Subject: Camera rover for a plant nursery

Hello,

We fit monitoring equipment, and one nursery wants to check its yard and glasshouses from afar. We need one four-wheel camera rover robot, driven from a web page by its own picture, over site Wi-Fi or 4G. It is a single unit this year. Keep it cheap and repairable with hand tools.

It runs on paving, gravel and short grass at 5 to 30 °C, and a shower must not stop it. It passes a hatch 350 mm wide and 520 mm high, parks in a bay 450 mm long, and turns round on a path 600 mm wide. It must clear 30 mm stones. One person lifts it, so 5 kg at most, empty. On top it carries 1.5 kg of our kit, on a flat place of 150 x 100 mm. We want 4 km/h and three hours of use per charge.

The lens should be at least 350 mm above ground, turn through 150 degrees sideways, and look from 40 degrees down to 75 up, by day and in the dark without white light. The driver must hear and speak to people, sound an alarm and see the rover's position. On each side we need a powered swivel for a light pointer: 150 degrees, 0.08 N m.

The existing dock gives 24 V DC, up to 6 A, through two sprung contacts 70 mm apart across the track. They stand 40 mm high and compress to 30 mm. The rover may arrive facing either way, up to 10 mm off to the side and 50 mm short or long.

If the link or the control software fails, drive power must be cut within a second. The battery should be reachable behind one cover.

Regards

## Design

**What the nursery asks of the machine**

The design mass is 3.8 kg, so the laden rover weighs 5.3 kg, or 5.3 x 9.81 / 4 = 13.0 N per wheel on average. The hardest regular load is turning on the spot with the kit aboard. One unit a year rules out tooling, so made parts must come from a file or a bar, and the rest from shops.

**Design decisions**

1. **Turning on a 600 mm path.** Car steering at 30 degrees on a 260 mm wheelbase gives a radius of 260 / tan 30° = 450 mm, which is too wide. I use four fixed wheels and run the two sides at different speeds. The footprint of 302 x 390 mm has a diagonal of 493 mm. The price is tyre scrub.

2. **Wheels.** Bought 130 mm foam-filled model-car wheels leave 33.4 mm under the lowest screw heads. With 120 mm wheels in the same layout it would be 28.4 mm, which fails. At 180 rpm, speed is π x 0.13 x 3 = 1.23 m/s, or 4.4 km/h.

3. **One motor per wheel.** With a friction of 0.8 and an even load, each wheel can hold 10.4 N. On this track and wheelbase, 130/178 of that is drive force: 7.6 N x 65 mm = 0.49 N m. The 37 mm gearmotor is taken at 0.5 N m lasting and 2 N m at stall. One motor per side would need 0.99 N m, plus chains and more bearings. Two motors lie back to back in each axle housing.

4. **Shaft and hub.** The gearbox's bush is the only outer bearing. With an even load, weight and side force bend it by 13.0 N x 34 mm + 7.1 N x 65 mm = 0.90 N m, and the drive force adds to that. This is heavy for this class of gearbox, so the brass hub is kept short and starts 1 mm from the end plate. It grips the shaft's flat with two M4 set screws and drives the rim by a 12 mm hexagon. A 6 x 10 x 2 lip seal keeps grit out.

5. **Battery.** Twelve 18650 cells give 11.1 V x 13 Ah = 144 Wh, or 4.1 hours at the 35 W design average. Nine cells would give 3.1 hours, with nothing left for ageing. The pack stands on the chassis floor and rises through the deck, which keeps the heaviest bought item low.

6. **Docking either way round.** Two copper plates, 30 x 150 mm, lie 70 mm apart under the belly at 35.1 mm. Facing the other way swaps the polarity, so an ideal-diode bridge follows them. It also keeps the plates dead away from the dock. A changeover module feeds the computer and servos from the higher supply.

7. **Lens height.** With the camera head and its cap straight on the lid, the lens would be at 291 mm. A tower 133 mm high brings it to 424 mm. The tower also houses the computer, upright between two 40 mm fans, and the 4G stick, which with its USB socket is 118 mm long.

8. **Head and swivels.** The pan servo is sunk in the cap and the tilt servo rides with the camera.
   - Pan: 180 degrees. The axis is vertical, so on level ground it meets friction, inertia and the pull of the leads, but no weight.
   - Tilt: 45 degrees down to 85 up. It needs about 0.05 kg x 9.81 x 22 mm = 0.011 N m, against 0.06 N m rated.
   - Side swivels: 180 degrees, 0.1 N m rated against 0.08 N m asked.
   - Light: a day-and-night camera with two 850 nm lamps.

9. **Top load.** The lid is 2 mm thick, so ribs 15.2 mm deep carry it. Kit laid flat on it would cover the speaker's and beeper's openings and press on the bare plate. So the kit stands behind the dome on a tray, whose front rail lies over one rib and whose rear rail lies over the box's rear wall. Even with all the weight on the middle of that rib, 15 N x 157 mm / 4 = 0.59 N m, and over 92 mm³ that is 6 MPa for the rib alone.

10. **Rain.** I let water through on a known path instead of sealing every opening. The tub, battery kerb and motor bores have drains, and the live studs stand 6 mm above the floor. The camera's ribbon makes a drip loop, then enters upward under a hood.

11. **Stopping.** Relays enable the speed controllers, and the computer opens them half a second after the web page's last signal. A hung computer can hold the relays closed. So a watchdog on the control board blocks the drive pulses half a second after the control program's last heartbeat, and itself breaks the enable leads, which run through its board. A latching stop button on the lid, beside the dome, lets a bystander open the same leads. The main switch also cuts the drives.

**Making one of each**

- Filament printing makes the plastic parts that we do not buy. The chassis is 314 mm long and needs a bed to suit. Bores get pointed roofs, so they print lying down without support.
- All printed parts are PETG, the deck and sled also because they carry warm boards.
- Hubs are turned from brass, milled and tapped. Charging plates are laser-cut from copper. The control board is an FR4 circuit board, and the battery's pad is cut from foam.
- Bought: wheels, gearmotors, servos, camera, lamps, computer, relay board, power modules, battery, fans, 4G stick and its antennas, speaker, microphone, beeper, stop button and positioning receiver.

**Wiring that comes apart**

- Each side can draw 12 A at stall, 24 A together, behind a 30 A fuse and the main switch. A resettable fuse on each motor holds 1.85 A.
- Logic and servos have separate 5 V, 5 A converters. Four stalled servos draw 2.8 A and cannot pull the computer down.
- Most deck wires run underneath through slots. Motors and dock plug into its top, and the dock's connector is of the other gender, so it fits no motor's socket.
- The control board reaches below the lid, where its sockets can be reached.

**Assembly and service**

1. Melt in the chassis inserts and fit the charging plates.
2. Build each motor with fuse, end plate and seal, slide it into its housing and screw it.
3. Screw on the body box. Wire the deck on the bench, fit it, and plug in the motors and dock.
4. Lower and clamp the battery. Fit fuse holder and main switch.
5. Build the computer stack on its sled, and fit out tower, head and lid. The tray's four screws and the stop button's nut go on from under the lid.
6. Screw the tower to the lid, add the side servos, slide the stack up from below, lay the ribbon over the sill and fit the cap.
7. Plug in the harness and close the lid with four side screws. Fit antennas, hubs and wheels.

For service, the lid lifts with its tower, and the leads between them and the deck are unplugged. Two more screws free the battery clamp.

**Check against the nursery's list**

- Width, length, height: met, at 302, 390 and about 462 mm with the ribbon's loop at its highest, against 350, 450 and 520 mm.
- Turning on a 600 mm path: met for size, 493 mm; laden turns to be tested.
- 30 mm stones: met empty at 33.4 mm. To be tested laden, since tyre squash eats into 3.4 mm.
- Mass: not shown for the 5 kg limit. Of the estimated 3.8 kg, listed bought parts take 2.7 kg, and 1.1 kg looks short for the rest. The mass, with the brakes, and the wheel loads must be worked out again.
- Kit: the flat place is met for size, with a tray of 150 x 104 mm behind the dome. The 1.5 kg is to be tested. The tray's rails are 97 mm apart and hold it 8 mm above the lid, so the sound leaves at its sides. It adds about 50 g.
- Speed: 4.4 km/h at 180 rpm, the motor's speed at 12 V, and about 4.1 km/h at the battery's 11.1 V. Below 10.9 V it misses the 4 km/h asked even unloaded, so a faster motor has to be found; laden on gravel and grass to be tested.
- Three hours: 4.1 by calculation, to be tested.
- Lens height, pan and tilt: met, at 424 mm level and 401 mm when looking fully down (350 asked), 180 degrees (150), and 45 down to 85 up (40 and 75).
- Night view, sound, alarm and position: fitted; range and loudness to be tested.
- Side swivels: met for travel, 180 degrees against 150. The 0.1 N m is taken as a third of the stall torque, so holding 0.08 N m for long is to be tested.
- Dock: met for height, 35.1 mm within 30 to 40, and position. Contacts may stray 15 mm sideways and 62 mm lengthwise from the plate's middle, with 10 and 50 asked. Charging takes 12.6 x 5 / 0.95 / 24 = 2.8 A and the converters 5.9 x 5 / 24 = 1.2 A before losses, within 6 A. On the way in they can ride over a screw's head, which is to be tested.
- Drive cut within a second: not met yet, and to be tested. By design the drive pulses stop and the enable leads open half a second after the software fails, and the relays open half a second after the web page's last signal. The controllers stay live, though, so a contactor that cuts their supply has to be added.
- Shower: to be tested. Grilles and slots are open, so there is no IP number. Hoods for the fan grilles have to be drawn.
- 5 to 30 °C: to be tested. Glasshouses are sunny and PLA softens near 60 °C, so the printed parts are PETG, which softens near 75 °C but makes the lid less stiff. Even so, the rover should not be parked in hot sun. If the nursery can't promise that, the prints need ASA.
- Web page, Wi-Fi and 4G: to be tested. Cloverleaf antennas are sized for 5.8 GHz and suit 4G badly, so the 4G stick has two 110 mm LTE whips with hinged plugs. They lean 30 degrees outward, so that the turning head clears them.
- Battery behind one cover: met, though the lid's leads must be unplugged.
- Hand-tool repair: met for screwed and plugged parts; motor fuses, motor leads and most deck wires need soldering.
- Cost: not costed.

Known weak spots: the gearboxes are wearing parts. The maker must confirm that their bushes bear the bending in point 4, or the end plates need bearings. With the kit at the rear, each rear wheel carries 9.3 + 14.7 x 220 / 260 / 2 = 15.5 N, so its motor may need up to 0.8 x 15.5 N x 65 mm = 0.8 N m in a turn. That is over the lasting 0.5 N m, so laden turns must be short. A stronger gearmotor and fuse must be chosen before release. Holding on a slope is missed: there is no brake, so the rover can roll. Both rear wheels need a spring-applied brake that holds when drive power is cut. Its torque has to be worked out for the yard's steepest slope, and then its place, mass and current.

The model below doesn't have the brakes, the contactor, the fan hoods or the faster, stronger gearmotors yet. They must be in before I release it.

design.py (build123d, millimetres) builds the pieces and their assembly, and ends with product, the parts list, where each made piece names the folder of its shop programs. Its other words: bodies: what moves as one, the first standing still; joins: how the copies of a body hold; joints: a tree, each at 0 in the pose drawn; flexible: thin and springy; rolls: how it runs on the floor; cables: drawn only; order: each copy with the way it comes from, and how far; show: about six seconds of the product at work; along: threaded on before the wire is fixed; slings: cloth or cord fast to two bodies; carries: the load of its use; yearly: how many are made in a year; spec: the ratings, loads, sizes and flows of such a product; drives: what moves each axis; tools: tool points with their payload. Part 1 of 3:

FILE: design.py
"""Explorer130: a printed four-wheel-drive camera rover. Front toward -y, the floor at z = 0."""
from functools import cache
from math import cos, radians, sin, sqrt, tan

from build123d import *


# Running gear
TYRE_D, TYRE_W, WHEELBASE, TRACK = 130, 55, 260, 244
AXLE_Z, AXLE_Y = TYRE_D / 2, WHEELBASE / 2
TREAD_PITCHES, TREAD_H, TYRE_WALL, CROWN_W, SIDEWALL_R = 19, 3, 2, 6, 45
TREAD_BAR = [(-2.3, 0.8), (-5.7, 7.5), (-1.7, 9.2), (2.4, 0.8)]  # round the tyre, across it
TREAD_HOOK, HOOK_ANGLE = [(-2.7, 0.8), (-6, 8.8), (4.5, 13.5), (6, 10), (-0.3, 7.2), (2.1, 0.8)], 8.5
TREAD_SHOULDER = [(2, 13), (-4, 19.5), (1, 31), (4.5, 31), (1.5, 20.5), (6, 15.5)]
TREAD_CROWN = [(0, 0), (0, 5), (1.5, 14), (4.5, 21), (8.5, 25.5), (13, 28), (16, 28.4)]  # under the top, across it
SEAM_W, SEAM_H = 0.8, 0.6  # the mould's seam round the crown
WHEEL_TURNS = (0, 10, 11, 0)
RIM_D, RIM_W, RIM_SEAT_D, RIM_BORE, BEAD_W, SPOKES = 68, 49, 63, 59, 4, 6
RIM_FACE, RIM_WEB, RIM_SOCKET = -1, 4, 5
HUB_D, HUB_L, HUB_HEX, HUB_HEX_L, HUB_EDGE = 14, 25, 12, 7, 0.5  # 12 mm model-car wheel hexagon
HUB_LEAD, HUB_THREAD, HUB_PITCH, HUB_THREAD_L, SET_SCREWS = 1.5, 4, 0.7, 9, (3.5, 8.5)
HUB_X = TRACK / 2 + RIM_FACE - HUB_L

# 37 mm gearmotor with an offset 6 mm D-shaft
GEARBOX_D, GEARBOX_L, CAN_D, CAN_L, SHAFT_OFFSET = 37, 24, 35, 38, 7
BORE_PLAY = 0.5  # the end plate locates the motor, not the bore
BUSH_D, BUSH_L, SHAFT_D, SHAFT_L, SHAFT_FLAT, SHAFT_ROUND = 12, 6.5, 6, 23, 5.5, 3.8
MOTOR_CIRCLE, MOTOR_TAG, TAG_T, TAG_L = 31, 10, 0.6, 5
PTC_D, PTC_T, PTC_PITCH, PTC_LEG, PTC_RISE = 11, 3, 5.1, 0.6, 9.5  # resettable fuse on one tag
MOTOR_HOLES = [(MOTOR_CIRCLE / 2 * cos(radians(a)), MOTOR_CIRCLE / 2 * sin(radians(a)) - SHAFT_OFFSET) for a in (60, 120, 240, 300)]
SEAL_D, SEAL_W = 10, 2  # lip seal 6 x 10 x 2

# Chassis
SPAN, END_PLATE_T, END_PLATE_WEB = 190, 10.4, 6
HOUSING_R, HOUSING_HALF, HOUSING_DROP, RIDGE_W = 27, 26, 3, 24
HOUSING_X, HOUSING_Z, MOTOR_Z = SPAN / 2 - END_PLATE_T, AXLE_Z - HOUSING_DROP, AXLE_Z - SHAFT_OFFSET
BELLY_Z, CHASSIS_TOP = HOUSING_Z - HOUSING_HALF, HOUSING_Z + HOUSING_HALF
HUB_BORE_L = HOUSING_X + SHAFT_L - HUB_X  # the hub stops on the shaft's end, 1 clear of the end plate
TUB_W, TUB_L, TUB_WALL, WINDOW_D, WINDOW_PITCH = 144, 204, 3, 24, 28
KERB_H, KERB_T, KERB_PLAY, KERB_LEAD, PILLAR_D = 10, 3.5, 0.5, 2, 12
DRAIN, DRAIN_X, DRAIN_YS = (4, 20), 58, (-89, -8, 22, 89)
FLOOR_Z = BELLY_Z + TUB_WALL
END_HOLES = [(s * u, v) for s in (-1, 1) for u, v in ((16, 12), (22.8, -4))]  # from the shaft
BOX_HOLES = [(s * x, y) for s in (-1, 1) for x, y in ((50, -110), (66, -30), (50, 110))]
PLATE_W, PLATE_L, PLATE_T, PLATE_R, PLATE_X, PLATE_PITCH = 30, 150, 0.91, 5, 35, 130  # charging plates
PLATE_HOLES = [(s * PLATE_X, e * PLATE_PITCH / 2) for e in (1, -1) for s in (1, -1)]
LUG_T, LUG_L, WAVE_T = 0.8, 11, 0.5
STUD_Z = FLOOR_Z + 6  # the live studs stand clear of a wet floor

GRIP = 0.04  # by which a seal's rim, a socket's contacts and a bus bar's seat press

# Holes for screws
M2_CLEAR, M3_CLEAR, M3_WIDE, SMALL_CLEAR = 2.2, 3.4, 3.8, 2.4
SERVO_PILOT, SMALL_PILOT, LARGE_PILOT, INSERT_D, INSERT_L, SMALL_INSERT_D, SMALL_INSERT_L = 1.6, 1.75, 2.3, 4, 6, 3.5, 4

# Body box and lid
BODY_Y, BOX_W, BOX_L, BOX_H, BOX_WALL, BOX_FLOOR = 7, 159, 266, 99, 2.4, 3
WAIST_W, WAIST_L, SILL_W, SILL_H = 162, 204, 166, 3
BOX_TOP = CHASSIS_TOP + BOX_H
LID_W, LID_L, LID_T, LID_R = 183, 290, 2, 11
LID_TOP = BOX_TOP + LID_T
LID_LIP, LID_PLAY, LID_LUG_Y, LID_SCREW_Z = 4.8, 0.3, 68, BOX_TOP - 7
RIB_T, RIB_H, RIB_LEAD, LUG_LEAD, LIP_LEAD = 2.4, 15.2, 4, 2, 1.6
LID_LUG_X = WAIST_W / 2 - BOX_WALL - 0.1
SPEAKER_Y, SPEAKER_HOLE, SPEAKER_RINGS = 88, 4.8, ((15, 6), (33, 12))
SPEAKER_D, SPEAKER_PITCH, SPEAKER_POST, MESH_T = 76, 62, 5.2, 0.2
SLOTS_AT, SLOT_W, SLOT_L, SLOT_PITCH = (60.5, 87.5), 4.4, 31, 8
BEEPER_AT, BEEPER_D, BEEPER_PITCH, BEEPER_POST = (59, SLOTS_AT[1]), 30, 40, 10
METER_AT, METER_FACE, METER_PITCH, METER_POST = (-57, 20), (23, 10.4), 31, 5.2
AMPLIFIER_AT, AMPLIFIER, AMPLIFIER_PITCH, AMPLIFIER_POST = (52, 20), (32, 22), 25, 5.2
DOME_Y, DOME_R, DOME_PITCH = 8, 23.5, 34
RECEIVER_HOLE = 12  # passes the receiver's four-way JST PH plug
REAR_WALL = BODY_Y + BOX_L / 2
KIT_RIB_Y = SPEAKER_Y - SPEAKER_D / 2 - 8
TRAY_W, TRAY_L, TRAY_Y, TRAY_T, TRAY_LIFT = 150, 104, 90, 3, 8  # lifted clear of the speaker's and the beeper's openings
TRAY_TOP = LID_TOP + TRAY_LIFT + TRAY_T
TRAY_RAILS = (KIT_RIB_Y, REAR_WALL - BOX_WALL / 2)  # over the lid's rib and the box's rear wall
TRAY_HOLES = [(s * 60, y) for s in (-1, 1) for y in (TRAY_RAILS[0] + 5, TRAY_RAILS[1] - 7.8)]
STOP_AT, STOP_THREAD, STOP_DEPTH = (-60, -14), 16, 28
PANEL_Z, FUSE_X, SWITCH_X, PANEL_THREAD = 146, 36, 0, 12
WELL_W, WELL_H, WELL_DEPTH = 34, 24, 14  # the toggle's tip stays inside the lid's edge
BLADE, BLADE_L, RECEPTACLE = (0.8, 6.3), 8, (4, 8.5, 16)  # 6.3 mm push-on terminals
FUSE_BLADES, FUSE_L, SWITCH_BLADES, SWITCH_L = 7, 32, 16, 18
VENTS_AT, VENT, VENT_PITCH, VENTS = (-48, 168), (3, 22), 7, 7  # under the lid's eave, over the charger

# Deck and what stands on it
DECK_W, DECK_L, DECK_T, DECK_POST, SPACER_H, BOARD_T = 152, 254, 2.4, 4.8, 4.8, 1.6
DECK_Z = CHASSIS_TOP + BOX_FLOOR + DECK_POST
DECK_TOP = DECK_Z + DECK_T
PAD_Z = DECK_TOP + SPACER_H
DECK_HOLES = [(s * x, y) for s in (-1, 1) for x, y in ((68, -113), (72.5, 46))] + [(-68, 128), (-30, 128)]
DECK_CORNERS = ((-21.5, 95), (43, 60))  # cut away behind these: under switch and fuse holder, and under the lid's slots
CELL_D, CELL_L, CELLS, PACK_Y = 18.5, 68, (4, 3), 7  # 18650 cells in their sleeve
PACK_W, PACK_L, PACK_TOP = CELL_D * CELLS[0], CELL_D * CELLS[1], FLOOR_Z + CELL_L
CLAMP_W, CLAMP_T, CLAMP_PITCH = 20, 8, 78
FOAM_SIZE, FOAM_R, FOAM_T, FOAM_SQUEEZE = (CLAMP_W, PACK_L - 6), 2, 4, 1.2
CLAMP_Z = PACK_TOP + FOAM_T - FOAM_SQUEEZE
MODULES = {  # middle, board, screws from the middle, wire slot (middle, length along x and y)
    "Management board": ((10, 73), (60, 42), [(s * 26, e * 17) for s in (-1, 1) for e in (-1, 1)], ((10, 73), 46, 8)),
    "Charger": ((-48, 90.5), (48, 65), [(s * 20.5, e * 29) for s in (-1, 1) for e in (-1, 1)], ((-48, 84), 36, 8)),
    "Bridge": ((50, -68), (38, 24), [(-15.5, -8.5), (15.5, 8.5)], ((50, -68), 26, 8)),
    "Changeover module": ((42, -94), (38, 24), [(-15.5, -8.5), (15.5, 8.5)], ((42, -94), 32, 8)),
    "Converter": ((-38, -76), (54, 24), [(-23.5, -8.5), (23.5, 8.5)], ((-38, -76), 38, 8)),
    "Servo converter": ((-36, -103), (54, 24), [(-23.5, -8.5), (23.5, 8.5)], ((-37, -97), 34, 8)),
    "Terminal block": ((-42, -51), (58, 22), [(-25.5, 0), (25.5, 0)], ((-42, -51), 44, 14)),
    "Logic fuse": ((8, -68), (30, 13), [(-12, 0), (12, 0)], ((8, -68), 16, 6)),
    "Charge fuse": ((-52, 46), (30, 13), [(-12, 0), (12, 0)], ((-52, 46), 16, 6)),
    "Dock fuse": ((50, -47), (30, 13), [(-12, 0), (12, 0)], ((50, -47), 16, 6)),
    "Speed controller": ((56, 7), (32, 58), [(0, -25), (0, 25)], ((55, 7), 14, 38)),
}
BUS_BAR, BUS_PITCH = (42, 5, 10), 8
XT60_AT, XT60, XT60_NOSE, XT60_PITCH, BALANCE_AT = (-14, -13), (15.8, 8.2, 15), (13, 5.4, 7), 7.2, (10, -16)  # on the management board
XT30, XT30_NOSE, XT30_PITCH, XT30_SOCKET_H, XT30_PLUG_H = (10.2, 5.2), (8.8, 3.8, 6), 5, 6, 10
XT30_Z, COLLAR_H, COLLAR_T = DECK_Z + 1.2, 5, 2.1
DRIVE_Y, DRIVE_XS, DOCK_AT = -31, (56, 44), (21, -50)  # where the front and rear motors and the charging plates plug in
NOTCH_X, NOTCH_W, NOTCH_END = 21, 16, -39  # their leads come up beside the battery
HARNESS_Y = 44.5
OPEN_SLOTS = [((-27, HARNESS_Y), 16, 10), ((26, HARNESS_Y), 34, 10)]

# Tower and cap
TOWER_Y, TOWER_W, TOWER_D, TOWER_H, TOWER_WALL = -76, 79, 56, 133, 3
TOWER_TOP, TOWER_FRONT, TOWER_REAR = LID_TOP + TOWER_H, TOWER_Y - TOWER_D / 2, TOWER_Y + TOWER_D / 2
TOWER_X = TOWER_W / 2 - TOWER_WALL
FLANGE_W, FLANGE_D, FLANGE_T, FLANGE_BLEND, FLANGE_PITCH = 102, 84, 2.4, 1.5, (44.5, 34.5)
FLANGE_HOLES = [(i * FLANGE_PITCH[0], TOWER_Y + j * FLANGE_PITCH[1]) for i in (-1, 0, 1) for j in (-1, 0, 1) if i or j]
FLANGE_SCREWS = [(i * FLANGE_PITCH[0], TOWER_Y + j * FLANGE_PITCH[1]) for i, j in ((1, -1), (-1, 0), (-1, 1), (0, 1))]
FAN_Z, FAN_W, FAN_T, FAN_PITCH, GRILLE_D, GRILLE_SPOKE = 218, 40, 7, 32, 38, 5.5  # 40 mm fan
FAN_SEAT, FAN_PLAY = 1.2, 0.3  # sunk in the walls, so that the computer's sockets pass
TIE_ZS, TIE_X, LOOSE_TIE_Z, LOOSE_TIE_XS, TIE_W, TIE_T, TIE_HOLE = (292, 244), 16.5, 213, (-11, 16), 2.2, 0.9, 2.6
STICK_Z, STICK, SOCKET = 224, (28, 11.5, 88), (16, 9, 30)  # 4G stick and its USB socket
SMA_X, SMA_Z, SMA_D, SMA_ELBOW = 18, 303, 6.35, 13  # SMA, 1/4-36
WHIP_LEAN, WHIP_L, WHIP_D = 30, 110, 9  # they lean outward, clear of the turning head
MIC_AT, MIC_D, MIC_L, MIC_SEAT, MIC_PORT = (22, 288), 10, 12, 1.8, 4
CAP_FOOT, CAP_CROWN, CAP_H, CAP_RIM = (92, 61), (55, 18), 46, 2.4
CAP_ROOF, CAP_SPIGOT, CAP_PLAY, CAP_SCREW_Z = 8, 9, 0.3, TOWER_TOP - 4
CAP_TOP = TOWER_TOP + CAP_H
HOOD_W, HOOD_DROP, HOOD_T, SILL_DROP = 30, 11, 2.4, 6  # ribbon and head leads enter from below
SILL_Z = TOWER_TOP - SILL_DROP

# Computer stack on a sled that slides up the tower's rear wall: Raspberry Pi and HAT sizes, x down and y across
STACK_Z, HAT_L, HAT_W, HAT_PITCH, HAT_CORNER, HAT_HOLE, COMPUTER_L = 221, 65, 56, (58, 49), 3, 2.75, 85
JACK_PROUD, VIDEO_PROUD = 2.5, 1.5
STACK_X = JACK_PROUD / 2
HAT_HOLES = [(s * HAT_PITCH[0] / 2, e * HAT_PITCH[1] / 2) for s in (-1, 1) for e in (-1, 1)]
TONGUE_END, TONGUE_HOLE = 88, 84  # the control board reaches down under the lid, where fingers reach its sockets
TONGUE_HOLES = [(TONGUE_HOLE, e * HAT_PITCH[1] / 2) for e in (-1, 1)]
SLED_T, SLED_PLAY, SLED_LEAD, SLED_LUG, SLED_RIB, RAIL_W, RAIL_T = 2.4, 0.3, 4, 4, 10, 3, 1.7
SLED_HOLES = [(s * FLANGE_PITCH[0], TOWER_REAR - TOWER_WALL - SLED_RIB / 2 - 1) for s in (-1, 1)]
SLED_Z = BOX_TOP - RIB_H
SPACERS, COMPUTER_H = (11, 12), 7
RELAY_H = COMPUTER_H + BOARD_T + SPACERS[0]
CONTROL_H = RELAY_H + BOARD_T + SPACERS[1]
HEADER_Y, CSI_AT, CSI_H, USB_YS, USB_END, USB_HS = 24.5, (12.5, -16.5), 7.5, (1, 19), 54.5, (4.5, 12.5)
PLUG_ROWS = {58: {"right side": -24, "pan": -19.5, "tilt": -15, "left side": -10.5, "lamps": -2, "sound": 9.5, "right drive": 21, "left drive": 25},
             68: {"fans": -23, "receiver": -13.5, "stop": 0, "enable": 15},
             82: {"beeper": -16, "supply": 0, "voltmeter": 16},
             43.5: {"relays": -22}}
PLUGS = {name: (x, y) for x, row in PLUG_ROWS.items() for name, y in row.items()}
PH_PITCH, XH_PITCH, VH_PITCH = 2, 2.5, 3.96  # JST plugs
JR_PITCH = 2.54  # servo plugs

# Micro servos: SG90 case, 4.8 mm spline; the metal-geared ones at the sides are taller
SERVO_L, SERVO_W, SERVO_SHAFT, SERVO_BELOW, SERVO_ABOVE, SERVO_GEAR = 22.5, 11.8, 6, 16, 6.7, 10.7
SERVO_EARS, SERVO_EAR_T, SERVO_PITCH, SERVO_OPENING = 32, 2.5, 28, 12.5
SERVO_ROOT, SERVO_ROOT_Z, SERVO_PASS = (1.2, 3.4, 2), -13, 0.7  # the lead where it is folded on the case; room at each end to pass it
PLUG_WINDOW = (9, 3.4)  # passes a servo's JR plug
SERVO_MID = SERVO_L / 2 - SERVO_SHAFT
SERVO_HOLES = [(SERVO_MID + s * SERVO_PITCH / 2, 0) for s in (-1, 1)]
SPLINE_D, SPLINE_TEETH, SPLINE_TOP, HORN_D, HORN_TOP, HORN_T = 4.8, 20, 14, 7, 15.3, 1.5
PAN_ARMS, PAN_HOLE, TILT_ARM, SIDE_ARM, HORN_PLAY = ((0, 14), (90, 4.5), (180, 14), (270, 4.5)), 10.5, 11, 19, 0.2
SIDE_SERVO_Z, SIDE_RISE, SIDE_HORN_ANGLE = 273.5, 3.5, 20
SIDE_BOSS = 4.5

# Head: the yoke from the pan axis, the rest from the tilt axis
PAN_ANGLE, TILT_ANGLE, TILT_Z = -5, 28, 402
YOKE_Z = CAP_TOP + HORN_TOP - HORN_T
YOKE_W, YOKE_D, YOKE_BASE, CHEEK_R, YOKE_SEAT = 45, 16, 6.6, 7, 2
YOKE_H, TILT_SERVO_X = TILT_Z - YOKE_Z, -4
PIVOT_D, PIVOT_L, PIVOT_THREAD, PIVOT_INSERT, PIVOT_BEARING = 3, 8, 3.6, 4, 3.2  # ISO 2342 shank screw in an insert
PIVOT_SEAT = 25.4 * 5 / 32  # drilled under the insert's knurl
YOKE_GAP = HORN_TOP - HORN_T - TILT_SERVO_X
CARRIER_X, CARRIER_FOOT, CARRIER_BACK, CARRIER_FACE = YOKE_GAP - 0.5, -11, 8.5, -4.6
LENS_Z, CAMERA_W, CAMERA_ZS, CAMERA_PITCH = 22, 38, (10, 41), (33, 15)
CAMERA_HOLES = [(s * CAMERA_PITCH[0] / 2, LENS_Z + e * CAMERA_PITCH[1] / 2) for s in (-1, 1) for e in (-1, 1)]
CAMERA_Y = CARRIER_FACE - BOARD_T
LAMP_X, LAMP_D, LAMP_L, LAMP_PAD = 36, 21, 10.5, (22.5, -7)
RIBBON_W, RIBBON_T, RIBBON_RISE, RIBBON_R, RIBBON_FALL = 16, 0.3, 9, 10, 5  # 15-way flat cable
DRIP_Z, DRIP_R, RISE_Y = 275, 5, TOWER_REAR + 2  # the loop that sheds rain and pays out as the head turns
RIBBON_Y, RIBBON_IN = CAMERA_Y - BOARD_T - 1.2, 3


def both(size, middle=0):
    return middle - size / 2, middle + size / 2


def frame(at, normal, x_dir=None):
    return Location(Plane(origin=at, z_dir=normal, x_dir=x_dir))


UP, DOWN, FRONT, REAR = (0, 0, 1), (0, 0, -1), (0, -1, 0), (0, 1, 0)
CORNERS = {"front left": (1, -1), "front right": (-1, -1), "rear left": (1, 1), "rear right": (-1, 1)}
AXLES = [frame((0, e * AXLE_Y, AXLE_Z), (s, 0, 0), (0, s, 0)) for s, e in CORNERS.values()]
MOTORS = [axle * Pos(0, 0, HOUSING_X) for axle in AXLES]
HUBS = [axle * Pos(0, 0, HUB_X) for axle in AXLES]
WHEELS = [axle * Pos(0, 0, TRACK / 2) for axle in AXLES]
STACK = frame((STACK_X, TOWER_REAR - TOWER_WALL, STACK_Z), FRONT, DOWN)
SIDE_SERVOS = [frame((s * TOWER_W / 2, TOWER_Y, SIDE_SERVO_Z), (s, 0, 0), DOWN) for s in (1, -1)]
FANS = [frame((s * (TOWER_X + FAN_SEAT - FAN_T / 2) - FAN_T / 2, TOWER_Y, FAN_Z), (1, 0, 0), REAR) for s in (1, -1)]  # in at the right, out at the left
FAN_SCREWS = [frame((s * TOWER_W / 2, TOWER_Y + e * FAN_PITCH / 2, FAN_Z - e * FAN_PITCH / 2), (s, 0, 0)) for s in (1, -1) for e in (-1, 1)]
SMAS = [Pos(s * SMA_X, TOWER_REAR, SMA_Z) for s in (1, -1)]
PANELS = [frame((x, y, PANEL_Z), REAR, (1, 0, 0)) for x, y in ((FUSE_X, REAR_WALL), (SWITCH_X, REAR_WALL - WELL_DEPTH))]
RECEPTACLES = [panel * Pos(x, 0, -root - 1) for panel, pitch, root in zip(PANELS, (FUSE_BLADES, SWITCH_BLADES), (FUSE_L, BOX_WALL + SWITCH_L)) for x in both(pitch)]
MOTOR_FUSES = [motor * Pos((TAG_T + PTC_LEG) / 2 - MOTOR_TAG, -SHAFT_OFFSET, 1 - GEARBOX_L - CAN_L - TAG_L) for motor in MOTORS]
DRIVE_PLUGS = [frame((s * DRIVE_XS[e > 0], DRIVE_Y, XT30_Z + XT30_SOCKET_H), UP, REAR) for s, e in CORNERS.values()]
DOCK_PLUG = frame((*DOCK_AT, XT30_Z + XT30_PLUG_H), DOWN, (1, 0, 0))  # of the other gender, so that it fits no motor's socket
PAN_SERVO = Pos(0, TOWER_Y, CAP_TOP)
PANNED = Pos(0, TOWER_Y, 0) * Rot(0, 0, PAN_ANGLE)
YOKE = PANNED * Pos(0, 0, YOKE_Z)
HEAD = PANNED * Pos(0, 0, TILT_Z) * Rot(-TILT_ANGLE, 0, 0)
TILT_SERVO = HEAD * frame((TILT_SERVO_X, 0, 0), (-1, 0, 0), UP)
TILT_HORN = YOKE * frame((TILT_SERVO_X, 0, YOKE_H), (-1, 0, 0), DOWN)
PAN_HORN = PAN_SERVO * Rot(0, 0, PAN_ANGLE)
SIDE_HORNS = [place * Pos(0, 0, SIDE_RISE) * Rot(0, 0, s * (90 + SIDE_HORN_ANGLE)) for place, s in zip(SIDE_SERVOS, (1, -1))]
CAMERA = HEAD * frame((0, CAMERA_Y, LENS_Z), FRONT, (1, 0, 0))
LAMPS = [HEAD * frame((0, CARRIER_FACE, LENS_Z), FRONT, (s, 0, 0)) for s in (1, -1)]
DECK_PLACES = {name: [Pos(s * m[0][0], m[0][1], PAD_Z) for s in ((1, -1) if name == "Speed controller" else (1,))] for name, m in MODULES.items()}
MODULE_HOLES = [(place.position.X + u, place.position.Y + v) for name, m in MODULES.items() for place in DECK_PLACES[name] for u, v in m[2]]
MANAGEMENT = DECK_PLACES["Management board"][0]
BATTERY_PLUG = MANAGEMENT * Pos(*XT60_AT, BOARD_T + XT60[2])
CLAMP_HOLES = [(0, PACK_Y + e * CLAMP_PITCH / 2) for e in (-1, 1)]
SPEAKER_HOLES = [(s * SPEAKER_PITCH / 2, SPEAKER_Y + e * SPEAKER_PITCH / 2) for s in (-1, 1) for e in (-1, 1)]
BEEPER_HOLES = [(BEEPER_AT[0], BEEPER_AT[1] + e * BEEPER_PITCH / 2) for e in (-1, 1)]
METER_HOLES = [(METER_AT[0] + s * METER_PITCH / 2, METER_AT[1]) for s in (-1, 1)]
AMPLIFIER_HOLES = [(x, AMPLIFIER_AT[1]) for x in both(AMPLIFIER_PITCH, AMPLIFIER_AT[0])]
DOME_HOLES = [(s * DOME_PITCH / 2, DOME_Y) for s in (-1, 1)]
LID_LUGS = [(s, e * LID_LUG_Y) for s in (1, -1) for e in (-1, 1)]
LOW = (Align.CENTER, Align.CENTER, Align.MIN)
CUT = Mode.SUBTRACT


# Features that the pieces share

def block(xs, ys, zs, mode=Mode.ADD):
    with Locations((min(xs), min(ys), min(zs))):
        Box(abs(xs[1] - xs[0]), abs(ys[1] - ys[0]), abs(zs[1] - zs[0]), align=Align.MIN, mode=mode)


def rods(d, zs, places=((0, 0),), mode=Mode.ADD):
    with Locations(*[(x, y, min(zs)) for x, y in places]):
        Cylinder(d / 2, abs(zs[1] - zs[0]), align=LOW, mode=mode)


def slab(w, length, r, zs, at=(0, 0), mode=Mode.ADD):
    with BuildSketch(Plane(origin=(*at, min(zs)))) as outline:
        RectangleRounded(w, length, r)
    extrude(outline.sketch, abs(zs[1] - zs[0]), mode=mode)


def hexagon(across, zs, mode=Mode.ADD):
    with BuildSketch(Plane.XY.offset(min(zs))) as outline:
        RegularPolygon(across / 2, 6, major_radius=False)
    extrude(outline.sketch, abs(zs[1] - zs[0]), mode=mode)


def turned(points, mode=Mode.ADD):
    """A section of (radius, z) points, revolved about z."""
    with BuildSketch(Plane.XZ) as section:
        Polygon(*points, align=None)
    revolve(section.sketch, Axis.Z, mode=mode)


def teardrop(r, roof):
    """A lying hole that prints without support: 45 degree flanks up to a short bridge."""
    with BuildSketch() as outline:
        Circle(r)
        Polygon((r / sqrt(2), r / sqrt(2)), (r * sqrt(2) - roof, roof), (roof - r * sqrt(2), roof), (-r / sqrt(2), r / sqrt(2)), align=None)
    return outline.sketch


def housing_outline():
    touch, foot = HOUSING_R / sqrt(2), HOUSING_R * sqrt(2) - HOUSING_HALF
    with BuildSketch() as outline:
        Circle(HOUSING_R)
        Polygon((-touch, -touch), (-foot, -HOUSING_HALF), (foot, -HOUSING_HALF), (touch, -touch), align=None)
        Rectangle(RIDGE_W, HOUSING_HALF, align=(Align.CENTER, Align.MIN))
        Rectangle(3 * HOUSING_R, 2 * HOUSING_HALF, mode=Mode.INTERSECT)
    return outline.sketch


def horn_outline(arms, play=0):
    """Hub and tapered arms (angle, length) of a servo horn."""
    hub, tip = HORN_D / 2 + play, 2 + play
    with BuildSketch() as outline:
        Circle(hub)
        for angle, length in arms:
            with Locations(Rot(0, 0, angle)):
                Polygon((0, -tip - 1), (length, -tip), (length, tip), (0, tip + 1), align=None)
                with Locations((length, 0)):
                    Circle(tip)
    return outline.sketch


def spline_outline():
    with BuildSketch() as outline:
        steps = 2 * SPLINE_TEETH
        Polygon(*[tuple(Vector(SPLINE_D / 2 - 0.25 * (k % 2), 0).rotate(Axis.Z, 360 * k / steps))[:2] for k in range(steps)], align=None)
    return outline.sketch


def servo_pocket(zs):
    """The case goes in against the far end, so that its lead passes, and is then pushed back; its ears cover the gaps."""
    block(both(SERVO_L + 2 * SERVO_PASS, SERVO_MID), both(SERVO_OPENING), zs, CUT)
    rods(SERVO_PILOT, zs, SERVO_HOLES, CUT)


# Printed pieces

def make_chassis():
    bay = lambda room: (PACK_W + 2 * room, PACK_L + 2 * room, CELL_D / 2 + room)
    with BuildPart() as chassis:
        with BuildSketch(Plane.YZ):
            with Locations((-AXLE_Y, HOUSING_Z), (AXLE_Y, HOUSING_Z)):
                add(housing_outline())
        extrude(amount=HOUSING_X, both=True)
        block(both(TUB_W), both(WHEELBASE), (BELLY_Z, CHASSIS_TOP))
        slab(TUB_W - 2 * TUB_WALL, TUB_L, 4, (FLOOR_Z, CHASSIS_TOP), mode=CUT)
        # motor bores with their lead-ins, and windows to the tub for the leads and the motors' heat
        bore = GEARBOX_D / 2 + BORE_PLAY
        with BuildSketch(Plane.YZ):
            with Locations((-AXLE_Y, MOTOR_Z), (AXLE_Y, MOTOR_Z)):
                add(teardrop(bore, bore + 3.5))
        extrude(amount=HOUSING_X, both=True, mode=CUT)
        with Locations(*[motor * Pos(0, -SHAFT_OFFSET, -0.6) for motor in MOTORS]):
            Cone(bore - 0.1, bore + 0.6, 0.7, align=LOW, mode=CUT)
        with BuildSketch(Plane.XZ):
            with Locations((0, MOTOR_Z)):
                with GridLocations(WINDOW_PITCH, 0, 5, 1):
                    add(teardrop(WINDOW_D / 2, WINDOW_D / 2 + 3))
        extrude(amount=AXLE_Y, both=True, mode=CUT)
        with Locations(*MOTORS):
            rods(LARGE_PILOT, (-11, 0), END_HOLES, CUT)
        # floor ribs, and the kerb round the battery with its lead-in
        kerb = (FLOOR_Z, FLOOR_Z + KERB_H)
        block(both(TUB_W - TUB_WALL), both(TUB_WALL, PACK_Y), kerb)
        block(both(TUB_WALL), both(CLAMP_PITCH, PACK_Y), kerb)
        slab(*bay(KERB_PLAY + KERB_T), kerb, (0, PACK_Y))
        slab(*bay(KERB_PLAY), kerb, (0, PACK_Y), CUT)
        for z, room in ((kerb[1] - KERB_LEAD, KERB_PLAY), (kerb[1], KERB_PLAY + KERB_LEAD)):
            with BuildSketch(Plane(origin=(0, PACK_Y, z))):
                RectangleRounded(*bay(room))
        loft(mode=CUT)
        # pillars and inserts for the box and for the battery's clamp
        rods(10, (FLOOR_Z, CHASSIS_TOP), [hole for hole in BOX_HOLES if abs(hole[1]) < TUB_L / 2])
        rods(INSERT_D, (CHASSIS_TOP - INSERT_L - 1.5, CHASSIS_TOP), BOX_HOLES, CUT)
        rods(PILLAR_D, (FLOOR_Z, DECK_Z), CLAMP_HOLES)
        rods(INSERT_D, (DECK_Z - INSERT_L - 4, DECK_Z), CLAMP_HOLES, CUT)
        # bosses for the charging plates' screws; drains of tub, kerb and motor bores, which also let the cooling air in
        rods(10, (FLOOR_Z, STUD_Z), PLATE_HOLES)
        rods(M3_CLEAR, (BELLY_Z, STUD_Z), PLATE_HOLES, CUT)
        with BuildSketch(Plane.XY.offset(BELLY_Z)):
            with Locations(*[(s * DRAIN_X, y) for s in (-1, 1) for y in DRAIN_YS]):
                SlotOverall(DRAIN[1], DRAIN[0], rotation=90)
            with Locations(*[(0, y) for y in both(PACK_L - DRAIN[0], PACK_Y)]):
                SlotOverall(DRAIN[1], DRAIN[0])
            with Locations(*[(s * DRAIN_X, e * AXLE_Y) for s, e in CORNERS.values()]):
                SlotOverall(DRAIN[1], DRAIN[0])
        extrude(amount=2 * TUB_WALL, mode=CUT)
    return chassis.part


def make_end_plate():
    with BuildPart() as plate:
        with BuildSketch():
            with Locations((0, -HOUSING_DROP)):
                add(housing_outline())
        extrude(amount=END_PLATE_T)
        # the gearbox's bush pilots the plate; the seal stops on a shoulder
        pilot, seat = BUSH_D / 2 + 0.15, END_PLATE_T - SEAL_W
        turned([(0, 0), (pilot + 0.4, 0), (pilot, 0.4), (pilot, BUSH_L + 0.1), (pilot - 1.7, seat - 0.4), (pilot - 1.7, seat), (SEAL_D / 2, seat),
                (SEAL_D / 2, END_PLATE_T - 0.3), (SEAL_D / 2 + 0.3, END_PLATE_T), (0, END_PLATE_T)], CUT)
        rods(M3_CLEAR, (0, END_PLATE_T), MOTOR_HOLES + END_HOLES, CUT)
        rods(6, (END_PLATE_WEB, END_PLATE_T), MOTOR_HOLES, CUT)
    return plate.part


def make_body_box():
    floor = CHASSIS_TOP + BOX_FLOOR
    with BuildPart() as box:
        with BuildSketch(Plane.XY.offset(CHASSIS_TOP)):
            with Locations((0, BODY_Y)):
                RectangleRounded(BOX_W, BOX_L, 2)
            RectangleRounded(WAIST_W, WAIST_L, 1)
        extrude(amount=BOX_H)
        slab(SILL_W, WAIST_L, 1.5, (CHASSIS_TOP, CHASSIS_TOP + SILL_H))
        with BuildSketch(Plane.XY.offset(floor)):
            with Locations((0, BODY_Y)):
                RectangleRounded(BOX_W - 2 * BOX_WALL, BOX_L - 2 * BOX_WALL, 1)
            Rectangle(WAIST_W - 2 * BOX_WALL, WAIST_L - 2 * BOX_WALL)
        extrude(amount=BOX_H, mode=CUT)
        # the floor is open over the tub, and carries the deck on posts
        slab(TUB_W - 2 * TUB_WALL, TUB_L, 4, (CHASSIS_TOP, floor), mode=CUT)
        rods(10, (CHASSIS_TOP, floor), BOX_HOLES)
        rods(M3_WIDE, (CHASSIS_TOP, floor), BOX_HOLES, CUT)
        rods(8, (CHASSIS_TOP, DECK_Z), DECK_HOLES)
        rods(LARGE_PILOT, (CHASSIS_TOP, DECK_Z), DECK_HOLES, CUT)
        # the main switch's well, with a roof and a floor that print without support, and the vents
        for wall, mode in ((BOX_WALL, Mode.ADD), (0, CUT)):
            back, half = REAR_WALL - WELL_DEPTH - wall, WELL_H / 2 + wall * tan(radians(22.5))
            with BuildSketch(Plane(origin=(SWITCH_X, 0, PANEL_Z), x_dir=REAR, z_dir=(1, 0, 0))):
                Polygon((back, -half), (REAR_WALL, back - REAR_WALL - half), (REAR_WALL, REAR_WALL - back + half), (back, half), align=None)
            extrude(amount=WELL_W / 2 + wall, both=True, mode=mode)
        with BuildSketch(Plane.XZ.offset(-REAR_WALL)):
            with Locations(VENTS_AT):
                with GridLocations(VENT_PITCH, 0, VENTS, 1):
                    Rectangle(*VENT)
        extrude(amount=BOX_WALL, mode=CUT)
        # lid screws, fuse holder and main switch
        with Locations(*[frame((s * WAIST_W / 2, y, LID_SCREW_Z), (s, 0, 0)) for s, y in LID_LUGS]):
            rods(M3_CLEAR, (-BOX_WALL, 0), mode=CUT)
        with Locations(*PANELS):
            rods(PANEL_THREAD + 0.4, (-BOX_WALL, 0), mode=CUT)
    return box.part


def make_deck():
    slots = [m[3] for m in MODULES.values()] + OPEN_SLOTS
    (x, y), w, length = MODULES["Speed controller"][3]
    with BuildPart() as deck:
        with BuildSketch(Plane.XY.offset(DECK_Z)):
            with Locations((0, BODY_Y)):
                RectangleRounded(DECK_W, DECK_L, 5)
            with Locations((0, PACK_Y)):
                RectangleRounded(PACK_W + 2, PACK_L + 2, CELL_D / 2, mode=CUT)
            with Locations(*[(s * NOTCH_X, NOTCH_END) for s in (-1, 1)]):
                RectangleRounded(NOTCH_W, PACK_L, 3, align=(Align.CENTER, Align.MIN), mode=CUT)
            with Locations(*DECK_CORNERS):
                RectangleRounded(DECK_W, DECK_L, 3, align=Align.MIN, mode=CUT)
            for at, w, length in [*slots, ((-x, y), w, length)]:
                with Locations(at):
                    SlotOverall(max(w, length), min(w, length), rotation=90 * (length > w), mode=CUT)
        extrude(amount=DECK_T)
        rods(6, (DECK_TOP, PAD_Z), MODULE_HOLES)
        rods(SMALL_PILOT, (DECK_Z, PAD_Z), MODULE_HOLES, CUT)
        # the clamp's screws pass through these posts into the chassis's pillars
        rods(10, (DECK_TOP, CLAMP_Z), CLAMP_HOLES)
        rods(M3_WIDE, (DECK_Z, CLAMP_Z), CLAMP_HOLES, CUT)
        rods(M3_CLEAR, (DECK_Z, DECK_TOP), DECK_HOLES, CUT)
        # collars for the sockets, each with a shoulder, a lead-in and a way for its wires
        with Locations(*[Pos(place.position.X, place.position.Y, XT30_Z) * Rot(0, 0, turn) for place, turn in [*[(plug, 90) for plug in DRIVE_PLUGS], (DOCK_PLUG, 0)]]):
            block(*[both(size + 2 * COLLAR_T) for size in XT30], (0, COLLAR_H))
            block(*[both(size + 0.2) for size in XT30], (0, COLLAR_H), CUT)
            block(*[both(size - 1.6) for size in XT30], (DECK_Z - XT30_Z, 0), CUT)
        chamfer([edge for face in deck.faces().filter_by(Axis.Z) if abs(face.center().Z - XT30_Z - COLLAR_H) < 0.01 for hole in face.inner_wires() for edge in hole.edges()], 0.6)
    return deck.part


def make_battery_clamp():
    with BuildPart() as clamp:
        slab(CLAMP_W, CLAMP_PITCH + 12, 5, (0, CLAMP_T))
        rods(M3_CLEAR, (0, CLAMP_T), [(x, y - PACK_Y) for x, y in CLAMP_HOLES], CUT)
    return clamp.part


def make_lid():
    inner_w, inner_l = (size - 2 * (BOX_WALL + LID_PLAY) for size in (BOX_W, BOX_L))
    lip, rib = (BOX_TOP - LID_LIP, BOX_TOP), (BOX_TOP - RIB_H, BOX_TOP)
    with BuildPart() as lid:
        slab(LID_W, LID_L, LID_R, (BOX_TOP, LID_TOP), (0, BODY_Y))
        # lip with notches to prise at, ribs, lugs and posts on the underside
        slab(inner_w, inner_l, 3, lip, (0, BODY_Y))
        chamfer(lid.edges().group_by(Axis.Z)[0], LIP_LEAD)
        slab(inner_w - 2 * RIB_T, inner_l - 2 * RIB_T, 1, lip, (0, BODY_Y), CUT)
        block(both(LID_W), both(12, BODY_Y), lip, CUT)
        block(both(12), both(LID_L, BODY_Y), lip, CUT)
        with BuildSketch(*[Plane.XZ.offset(-y) for y in (*both(2 * FLANGE_PITCH[1], TOWER_Y), KIT_RIB_Y)]) as ribs:
            with Locations((0, BOX_TOP - RIB_H / 2)):
                Rectangle(inner_w, RIB_H)
            chamfer(ribs.vertices().group_by(Axis.Y)[0], RIB_LEAD)
        extrude(amount=RIB_T / 2, both=True)
        for s in (-1, 1):
            block(both(RIB_T, s * FLANGE_PITCH[0]), both(2 * FLANGE_PITCH[1], TOWER_Y), rib)
        for s, y in LID_LUGS:
            block((s * (LID_LUG_X - 10), s * LID_LUG_X), both(10, y), (LID_SCREW_Z - 5, BOX_TOP))
        chamfer([edge for edge in lid.edges().filter_by(Axis.Y) if abs(edge.center().Z - LID_SCREW_Z + 5) < 0.01], LUG_LEAD)
        with Locations(*[frame((s * LID_LUG_X, y, LID_SCREW_Z), (s, 0, 0)) for s, y in LID_LUGS]):
            rods(INSERT_D, (-INSERT_L - 1.5, 0), mode=CUT)
        rods(8, rib, FLANGE_HOLES + SLED_HOLES)
        rods(INSERT_D, (SLED_Z, SLED_Z + INSERT_L + 1.5), SLED_HOLES, CUT)
        rods(LARGE_PILOT, (BOX_TOP - 7, LID_TOP), FLANGE_HOLES, CUT)
        slab(METER_FACE[0] + 4.2, METER_FACE[1] + 4.2, 1, (BOX_TOP - METER_POST, BOX_TOP), METER_AT)
        for holes, post in ((SPEAKER_HOLES, SPEAKER_POST), (BEEPER_HOLES, BEEPER_POST), (METER_HOLES, METER_POST), (AMPLIFIER_HOLES, AMPLIFIER_POST)):
            rods(6, (BOX_TOP - post, BOX_TOP), holes)
            rods(SMALL_PILOT, (BOX_TOP - post, BOX_TOP - post + 5.6), holes, CUT)
        with BuildSketch(Plane.XY.offset(BOX_TOP)):
            with Locations((0, SPEAKER_Y)):
                Circle(SPEAKER_HOLE / 2)
                for radius, count in SPEAKER_RINGS:
                    with PolarLocations(radius, count, start_angle=90):
                        Circle(SPEAKER_HOLE / 2)
            with Locations(SLOTS_AT):
                with GridLocations(SLOT_PITCH, 0, 3, 1):
                    SlotOverall(SLOT_L, SLOT_W, rotation=90)
            # under the tower and under the dome
            with Locations((0, TOWER_Y)):
                RectangleRounded(2 * TOWER_X + 1, TOWER_D - 2 * TOWER_WALL + 1, 0.5)
            with Locations((0, DOME_Y)):
                Circle(RECEIVER_HOLE / 2)
            with Locations(STOP_AT):
                Circle(STOP_THREAD / 2 + 0.2)
            with Locations(*DOME_HOLES, *TRAY_HOLES):
                Circle(SMALL_CLEAR / 2)
        extrude(amount=LID_T, mode=CUT)
        # the voltmeter's window, in whose collar it is bedded in silicone
        block(*[both(size + 0.6, at) for size, at in zip(METER_FACE, METER_AT)], (BOX_TOP - METER_POST, LID_TOP), CUT)
    return lid.part


def make_tray():
    """Carries the kit; it prints upside down."""
    foot = (LID_TOP, LID_TOP + TRAY_LIFT)
    with BuildPart() as tray:
        slab(TRAY_W, TRAY_L, 3, (foot[1], TRAY_TOP), (0, TRAY_Y))
        for y in TRAY_RAILS:
            block(both(TRAY_W - 6), both(4, y), foot)
        rods(8, foot, TRAY_HOLES)
        rods(SMALL_PILOT, (LID_TOP, LID_TOP + 8.5), TRAY_HOLES, CUT)
    return tray.part


def make_dome():
    holes = [(x, y - DOME_Y) for x, y in DOME_HOLES]
    with BuildPart() as dome:
        with BuildSketch(Plane.XZ):
            Circle(DOME_R)
            Rectangle(DOME_R, DOME_R, align=Align.MIN, mode=Mode.INTERSECT)
        revolve(axis=Axis.Z)
        # a pointed room that prints without support, and two screw bosses
        turned([(0, 0), (DOME_R - 2.4, 0), (DOME_R - 3, 4), (3, DOME_R - 2), (0, DOME_R - 2)], CUT)
        rods(7, (0, 11), holes)
        rods(SMALL_PILOT, (0, 8.5), holes, CUT)
    return dome.part


def make_tower():
    inside, seat = TOWER_REAR - TOWER_WALL, FAN_W / 2 + FAN_PLAY
    with BuildPart() as tower:
        slab(FLANGE_W, FLANGE_D, 3, (LID_TOP, LID_TOP + FLANGE_T), (0, TOWER_Y))
        slab(TOWER_W, TOWER_D, 2, (LID_TOP, TOWER_TOP), (0, TOWER_Y))
        fillet(tower.faces().filter_by(Axis.Z).sort_by(Axis.Z)[1].inner_wires()[0].edges(), FLANGE_BLEND)
        block(both(2 * TOWER_X), both(TOWER_D - 2 * TOWER_WALL, TOWER_Y), (LID_TOP, TOWER_TOP), CUT)
        rods(M3_CLEAR, (LID_TOP, LID_TOP + FLANGE_T), FLANGE_HOLES, CUT)
        # fan grilles
        with BuildSketch(Plane.YZ):
            with Locations((TOWER_Y, FAN_Z)):
                Circle(GRILLE_D / 2)
                with PolarLocations(GRILLE_D / 4, 3, start_angle=90):
                    Rectangle(GRILLE_D / 2 + 1, GRILLE_SPOKE, mode=CUT)
                with GridLocations(FAN_PITCH, FAN_PITCH, 2, 2):
                    Circle(M3_CLEAR / 2)
        extrude(amount=TOWER_W, both=True, mode=CUT)
        # the fans' seats, and the rails for the sled
        with BuildSketch(Plane(origin=(0, TOWER_Y, FAN_Z), x_dir=(1, 0, 0), z_dir=FRONT)) as seats:
            with Locations((0, FAN_SEAT / 2)):
                Rectangle(2 * (TOWER_X + FAN_SEAT), 2 * seat + FAN_SEAT)
            chamfer(seats.vertices().group_by(Axis.Y)[-1], FAN_SEAT)
        extrude(amount=seat, both=True, mode=CUT)
        for s in (-1, 1):
            block((s * TOWER_X, s * (TOWER_X - RAIL_W)), both(RAIL_T, inside - SLED_T - 2 * SLED_PLAY - RAIL_T / 2), (LID_TOP, STACK_Z + HAT_L / 2))
        # side servos
        (top, foot), back = both(SERVO_EARS + 3, SERVO_MID), -TOWER_WALL - SIDE_BOSS
        with BuildSketch(*[Plane(place * Rot(90, 0, 0)) for place in SIDE_SERVOS]):
            Polygon((top, -TOWER_WALL), (top, back), (foot, back), (foot + SIDE_BOSS, -TOWER_WALL), align=None)
        extrude(amount=SERVO_OPENING / 2 + TOWER_WALL, both=True)
        with Locations(*SIDE_SERVOS):
            servo_pocket((back, 0))
        # cable ties
        with Locations(frame((0, TOWER_FRONT, 0), FRONT, (1, 0, 0))):
            rods(TIE_HOLE, (-TOWER_WALL, 0), [(s * TIE_X, z) for s in (-1, 1) for z in TIE_ZS] + [(x, LOOSE_TIE_Z) for x in LOOSE_TIE_XS], CUT)
        # the sill that the ribbon lies over, antenna sockets, the microphone's seat and port, and the cap's screws
        block(both(HOOD_W), (inside, TOWER_REAR), (SILL_Z, TOWER_TOP), CUT)
        chamfer([edge for edge in tower.edges().filter_by(Axis.X) if abs(edge.center().Z - SILL_Z) < 0.01], 0.8)
        with Locations(frame((0, TOWER_REAR, 0), FRONT, (1, 0, 0))):
            rods(SMA_D + 0.25, (0, TOWER_WALL), [(s * SMA_X, SMA_Z) for s in (-1, 1)], CUT)
            rods(MIC_D + 0.3, (TOWER_WALL - MIC_SEAT, TOWER_WALL), [MIC_AT], CUT)
            rods(MIC_PORT, (0, TOWER_WALL), [MIC_AT], CUT)
        with Locations(frame((0, TOWER_Y, CAP_SCREW_Z), (1, 0, 0))):
            rods(SMALL_CLEAR, both(TOWER_W), mode=CUT)
    return tower.part


def make_sled():
    """Carries the computer stack up the tower's rails, until its lugs meet the lid."""
    top, foot, plate = -HAT_L / 2, STACK_Z - SLED_Z, (SLED_PLAY, SLED_PLAY + SLED_T)
    with BuildPart() as sled:
        block((top, TONGUE_END), both(2 * (TOWER_X - SLED_PLAY), -STACK_X), plate)
        chamfer(sled.edges().filter_by(Axis.Z).group_by(Axis.X)[0], SLED_LEAD)
        chamfer(sled.edges().filter_by(Axis.Y).group_by(Axis.X)[0], 0.6)
        slab(TONGUE_END, HAT_PITCH[1] - 10, 4, plate, (USB_END + TONGUE_END / 2 - 8, 0), CUT)  # room for fingers at the USB plugs
        for s, (x, y) in zip((-1, 1), SLED_HOLES):
            rib = s * (HAT_W / 2 + 1), s * (HAT_W / 2 + 1 + RIB_T)
            block((STACK_Z - BOX_TOP + 2, TONGUE_END), rib, (SLED_PLAY, SLED_RIB))
            block(both(8, TONGUE_HOLE), (s * HAT_PITCH[1] / 2, rib[1]), (SLED_PLAY, SLED_RIB))
            block((foot, foot + SLED_LUG), (rib[0], x - STACK_X + s * 5), (SLED_PLAY, SLED_RIB + 1))
            with Locations(frame((foot, x - STACK_X, TOWER_REAR - TOWER_WALL - y), (1, 0, 0))):
                rods(M3_WIDE, (0, SLED_LUG), mode=CUT)
        rods(6.6, (SLED_PLAY, COMPUTER_H), HAT_HOLES)
        rods(7.6, (SLED_PLAY, CONTROL_H), TONGUE_HOLES)
        for holes, face in ((HAT_HOLES, COMPUTER_H), (TONGUE_HOLES, CONTROL_H)):
            rods(SMALL_INSERT_D, (face - SMALL_INSERT_L - 1.5, face), holes, CUT)
    return sled.part

def make_cap():
    spigot = [size - 2 * (TOWER_WALL + CAP_PLAY) for size in (TOWER_W, TOWER_D)]
    mouth = (spigot[0] - 14, spigot[1] - 4.8)
    slope = lambda z, inset=0: (CAP_FOOT[1] / 2 + (CAP_RIM - z) * (CAP_FOOT[1] - CAP_CROWN[1]) / 2 / (CAP_H - CAP_RIM) - inset, z)
    with BuildPart() as cap:
        for z, size in ((CAP_RIM, CAP_FOOT), (CAP_H, CAP_CROWN)):
            with BuildSketch(Plane.XY.offset(z)):
                RectangleRounded(*size, 1.5)
        loft()
        chamfer(cap.edges().group_by(Axis.Z)[-1], 0.8)
        slab(*CAP_FOOT, 1.5, (0, CAP_RIM))
        # spigot and room
        slab(*spigot, 1.5, (-CAP_SPIGOT, 0))
        chamfer(cap.edges().group_by(Axis.Z)[0], 0.6)
        slab(*mouth, 2, (-CAP_SPIGOT, 0), mode=CUT)
        for z, size in ((0, mouth), (CAP_H - CAP_ROOF, (CAP_CROWN[0] - 3, CAP_CROWN[1] - 2))):
            with BuildSketch(Plane.XY.offset(z)):
                RectangleRounded(*size, 2)
        loft(mode=CUT)
        # the rear slope runs on as a hood over the tower's sill, open only downward
        wall = TOWER_D / 2 + CAP_PLAY
        with BuildSketch(Plane.YZ):
            Polygon((wall, -HOOD_DROP), slope(-HOOD_DROP), slope(CAP_RIM), (wall, CAP_RIM), align=None)
        extrude(amount=HOOD_W / 2 + HOOD_T, both=True)
        with BuildSketch(Plane.YZ):
            Polygon((0, -HOOD_DROP), slope(-HOOD_DROP, HOOD_T), slope(HOOD_DROP, HOOD_T), (0, HOOD_DROP), align=None)
        extrude(amount=HOOD_W / 2, both=True, mode=CUT)
        with Locations(frame((0, 0, CAP_SCREW_Z - TOWER_TOP), (1, 0, 0))):
            rods(SMALL_PILOT, both(TOWER_W), mode=CUT)
        # pan servo
        servo_pocket((CAP_H - CAP_ROOF, CAP_H))
    return cap.part


def make_pan_yoke():
    seat, pan_holes = HORN_T + YOKE_SEAT, [(s * PAN_HOLE, 0) for s in (-1, 1)]
    with BuildPart() as yoke:
        with BuildSketch(Plane.YZ):
            Polygon((-YOKE_D / 2, 0), (YOKE_D / 2, 0), (YOKE_D / 2, YOKE_BASE), (CHEEK_R, YOKE_H), (-CHEEK_R, YOKE_H), (-YOKE_D / 2, YOKE_BASE), align=None)
            with Locations((0, YOKE_H)):
                Circle(CHEEK_R)
        extrude(amount=YOKE_W / 2, both=True)
        fillet([edge for face in yoke.faces().filter_by(Axis.X) for edge in face.edges() if edge.center().Z > 0], 1)
        block(both(2 * YOKE_GAP), both(2 * YOKE_D), (YOKE_BASE, 2 * YOKE_H), CUT)
        with Locations(frame((0, 0, YOKE_H), (1, 0, 0))):
            rods(PIVOT_BEARING, (0, YOKE_W), mode=CUT)
        # the pan horn lies under the base, the tilt horn slides down into the cheek
        extrude(horn_outline(PAN_ARMS, HORN_PLAY), HORN_T, mode=CUT)
        rods(SMALL_PILOT, (0, YOKE_BASE), pan_holes, CUT)
        rods(SMALL_CLEAR, (0, YOKE_BASE), mode=CUT)
        rods(4.8, (seat, YOKE_BASE), mode=CUT)
        cheek = Plane(origin=(-YOKE_GAP, 0, YOKE_H), z_dir=(-1, 0, 0), x_dir=DOWN)
        with BuildSketch(cheek):
            add(horn_outline([(0, TILT_ARM)], HORN_PLAY))
            Rectangle(CHEEK_R, HORN_D + 2 * HORN_PLAY, align=(Align.MAX, Align.CENTER))
        extrude(amount=HORN_T, mode=CUT)
        with Locations(cheek):
            rods(SMALL_CLEAR, (0, YOKE_W), mode=CUT)
            rods(4.8, (seat, YOKE_W), mode=CUT)
    return yoke.part


def make_camera_carrier():
    side, base = SERVO_W / 2 + 0.1, TILT_SERVO_X + SERVO_BELOW + 0.3
    low, high = -SERVO_SHAFT - 0.25, SERVO_L - SERVO_SHAFT + 0.25
    shoulder, top = LENS_Z - LAMP_D / 2, LENS_Z + LAMP_D / 2
    ear = (TILT_SERVO_X - SERVO_EAR_T - 0.3, TILT_SERVO_X)
    with BuildPart() as carrier:
        with BuildSketch(Plane.YZ.offset(-15)):
            Polygon((-side, CARRIER_FOOT), (CARRIER_BACK - 1.5, CARRIER_FOOT), (CARRIER_BACK, CARRIER_FOOT + 1.5), (CARRIER_BACK, shoulder), (-side, shoulder), align=None)
        extrude(amount=15 + CARRIER_X)
        block(both(CAMERA_W + 1), (CARRIER_FACE, CARRIER_BACK), (shoulder, top))
        # the servo's pocket, the slots for its ears, the way for the ear screw, and the notch for its lead
        block((-15, base), (-side, side), (low, shoulder), CUT)
        block((TILT_SERVO_X - SERVO_ABOVE - 2.5, base), (-side, side), (shoulder, high), CUT)
        block((-CAMERA_W, TILT_SERVO_X), (-side, side), (high + 0.25, LENS_Z + 4.5), CUT)
        block((TILT_SERVO_X - SERVO_ABOVE - 2.5, TILT_SERVO_X), (-side, side), (high, top), CUT)
        block((TILT_SERVO_X, base), (-side, side), (LENS_Z + 1.5, top), CUT)
        block(ear, (-side, side), (CARRIER_FOOT, low), CUT)
        block((base - 6.5, base), (-side, CARRIER_BACK), (low - 2, low), CUT)
        # the plug goes out through the back wall before the servo goes in, and the lead drops into the notch
        block((base - PLUG_WINDOW[0], base), (side, CARRIER_BACK), (low, low + PLUG_WINDOW[1]), CUT)
        with Locations(frame((TILT_SERVO_X, 0, SERVO_HOLES[1][0]), (1, 0, 0))):
            rods(SERVO_PILOT, (0, 8), mode=CUT)
        with Locations(frame((0, 0, 0), (1, 0, 0))):
            rods(PIVOT_SEAT, (base, CARRIER_X), mode=CUT)
        with Locations(frame((0, CARRIER_FACE, 0), FRONT, (1, 0, 0))):
            rods(SMALL_PILOT, (-8, 0), CAMERA_HOLES, CUT)
    return carrier.part


# Other made pieces

def make_hex_hub():
    r, e, core = HUB_D / 2, HUB_EDGE, (HUB_THREAD - HUB_PITCH) / 2
    with BuildPart() as hub:
        turned([(SHAFT_D / 2 + e, 0), (r - e, 0), (r, e), (r, HUB_L - HUB_LEAD), (r - HUB_LEAD, HUB_L), (HUB_THREAD / 2 + 0.3, HUB_L), (HUB_THREAD / 2, HUB_L - 0.3), (HUB_THREAD / 2, HUB_L - HUB_THREAD_L),
                (core, HUB_L - HUB_THREAD_L), (core, HUB_BORE_L), (SHAFT_D / 2, HUB_BORE_L), (SHAFT_D / 2, e)])
        with BuildSketch(Plane.XY.offset(HUB_L - HUB_HEX_L)):
            Circle(HUB_D)
            RegularPolygon(HUB_HEX / 2, 6, major_radius=False, mode=CUT)
        extrude(amount=HUB_HEX_L, mode=CUT)
        with Locations(*[frame((0, 0, z), REAR) for z in SET_SCREWS]):
            rods(HUB_THREAD, (0, r), mode=CUT)
    return hub.part


def make_charging_plate():
    with BuildPart() as plate:
        slab(PLATE_W, PLATE_L, PLATE_R, (0, PLATE_T))
        rods(M3_CLEAR, (0, PLATE_T), [(0, e * PLATE_PITCH / 2) for e in (-1, 1)], CUT)
    return plate.part


def make_battery_pad():
    with BuildPart() as pad:
        slab(*FOAM_SIZE, FOAM_R, (0, FOAM_T))
    return pad.part


def make_control_board():
    with BuildPart() as board:
        slab(HAT_L / 2 + TONGUE_END, HAT_W, HAT_CORNER, (0, BOARD_T), ((TONGUE_END - HAT_L / 2) / 2, 0))
        rods(HAT_HOLE, (0, BOARD_T), HAT_HOLES + TONGUE_HOLES, CUT)
    return board.part


# Wheels and gearmotors

def tyre_section(inset, foot):
    """The carcass's section, so far inside its skin, down to the radius foot."""
    r, w = TYRE_D / 2 - TREAD_H - inset, TYRE_W / 2 - inset
    with BuildSketch(Plane.XZ) as section:
        with BuildLine():
            Line((r, -CROWN_W / 2), (r, CROWN_W / 2))
            Line((foot, 4 - w), (foot, w - 4))
            for s in (1, -1):
                crown = TangentArc((r, s * CROWN_W / 2), (r - 4.2 + inset / 4, s * (w - 7.2 + inset / 2)), tangent=(0, s))
                shoulder = TangentArc(crown @ 1, (SIDEWALL_R, s * w), tangent=crown % 1)
                RadiusArc(shoulder @ 1, (foot, s * (w - 4)), -s * 30)
        make_face()
    return section.sketch


def tread_block(outline):
    """One block of the tread, standing on the carcass toward +x."""
    r = TYRE_D / 2
    with BuildPart() as lug:
        with BuildSketch(Plane.YZ.offset(r - 15)):
            Polygon(*outline, align=None)
        extrude(amount=15, dir=(1, 0, 0))
        with BuildSketch(Plane.XZ):
            Polygon((0, 0), *[(r - drop, across) for drop, across in TREAD_CROWN], (0, TREAD_CROWN[-1][1]), align=None)
        extrude(amount=r, both=True, mode=Mode.INTERSECT)
        revolve(tyre_section(TYRE_WALL / 2, RIM_SEAT_D / 2), Axis.Z, mode=CUT)
    return lug.part


@cache
def make_front_tyre():
    seat = RIM_SEAT_D / 2
    with BuildPart() as half:
        add([tread_block(TREAD_BAR), tread_block(TREAD_SHOULDER)])
        add(tread_block(TREAD_HOOK), rotation=(0, 0, HOOK_ANGLE))
        block(both(6, SIDEWALL_R - 1), (4, 8), (TYRE_W / 2 - 1.5, TYRE_W / 2 + 1.3))
    with BuildPart() as pitch:
        with Locations(Rot(0, 0, 0), Rot(180, 0, 0)):
            add(half.part.solids())
    with BuildPart() as tyre:
        revolve(tyre_section(0, seat), Axis.Z)
        rods(TYRE_D - 2 * (TREAD_H - SEAM_H), both(SEAM_W))
        # hollow, and open between the beads
        revolve(tyre_section(TYRE_WALL, seat + 3), Axis.Z, mode=CUT)
        rods(RIM_SEAT_D + 8, both(RIM_W - 2 - 2 * BEAD_W), mode=CUT)
        with PolarLocations(0, TREAD_PITCHES):
            add(pitch.part.solids(), clean=False)
    return tyre.part


def make_rear_tyre():
    """The tread of the other hand."""
    return mirror(make_front_tyre(), Plane.XY)


def make_tyre_foam():
    with BuildPart() as foam:
        revolve(tyre_section(TYRE_WALL + 0.3, RIM_SEAT_D / 2 + 4.5), Axis.Z)
        rods(RIM_SEAT_D + 10, both(RIM_W - 4 * BEAD_W))
        rods(RIM_SEAT_D, both(RIM_W), mode=CUT)
    return foam.part
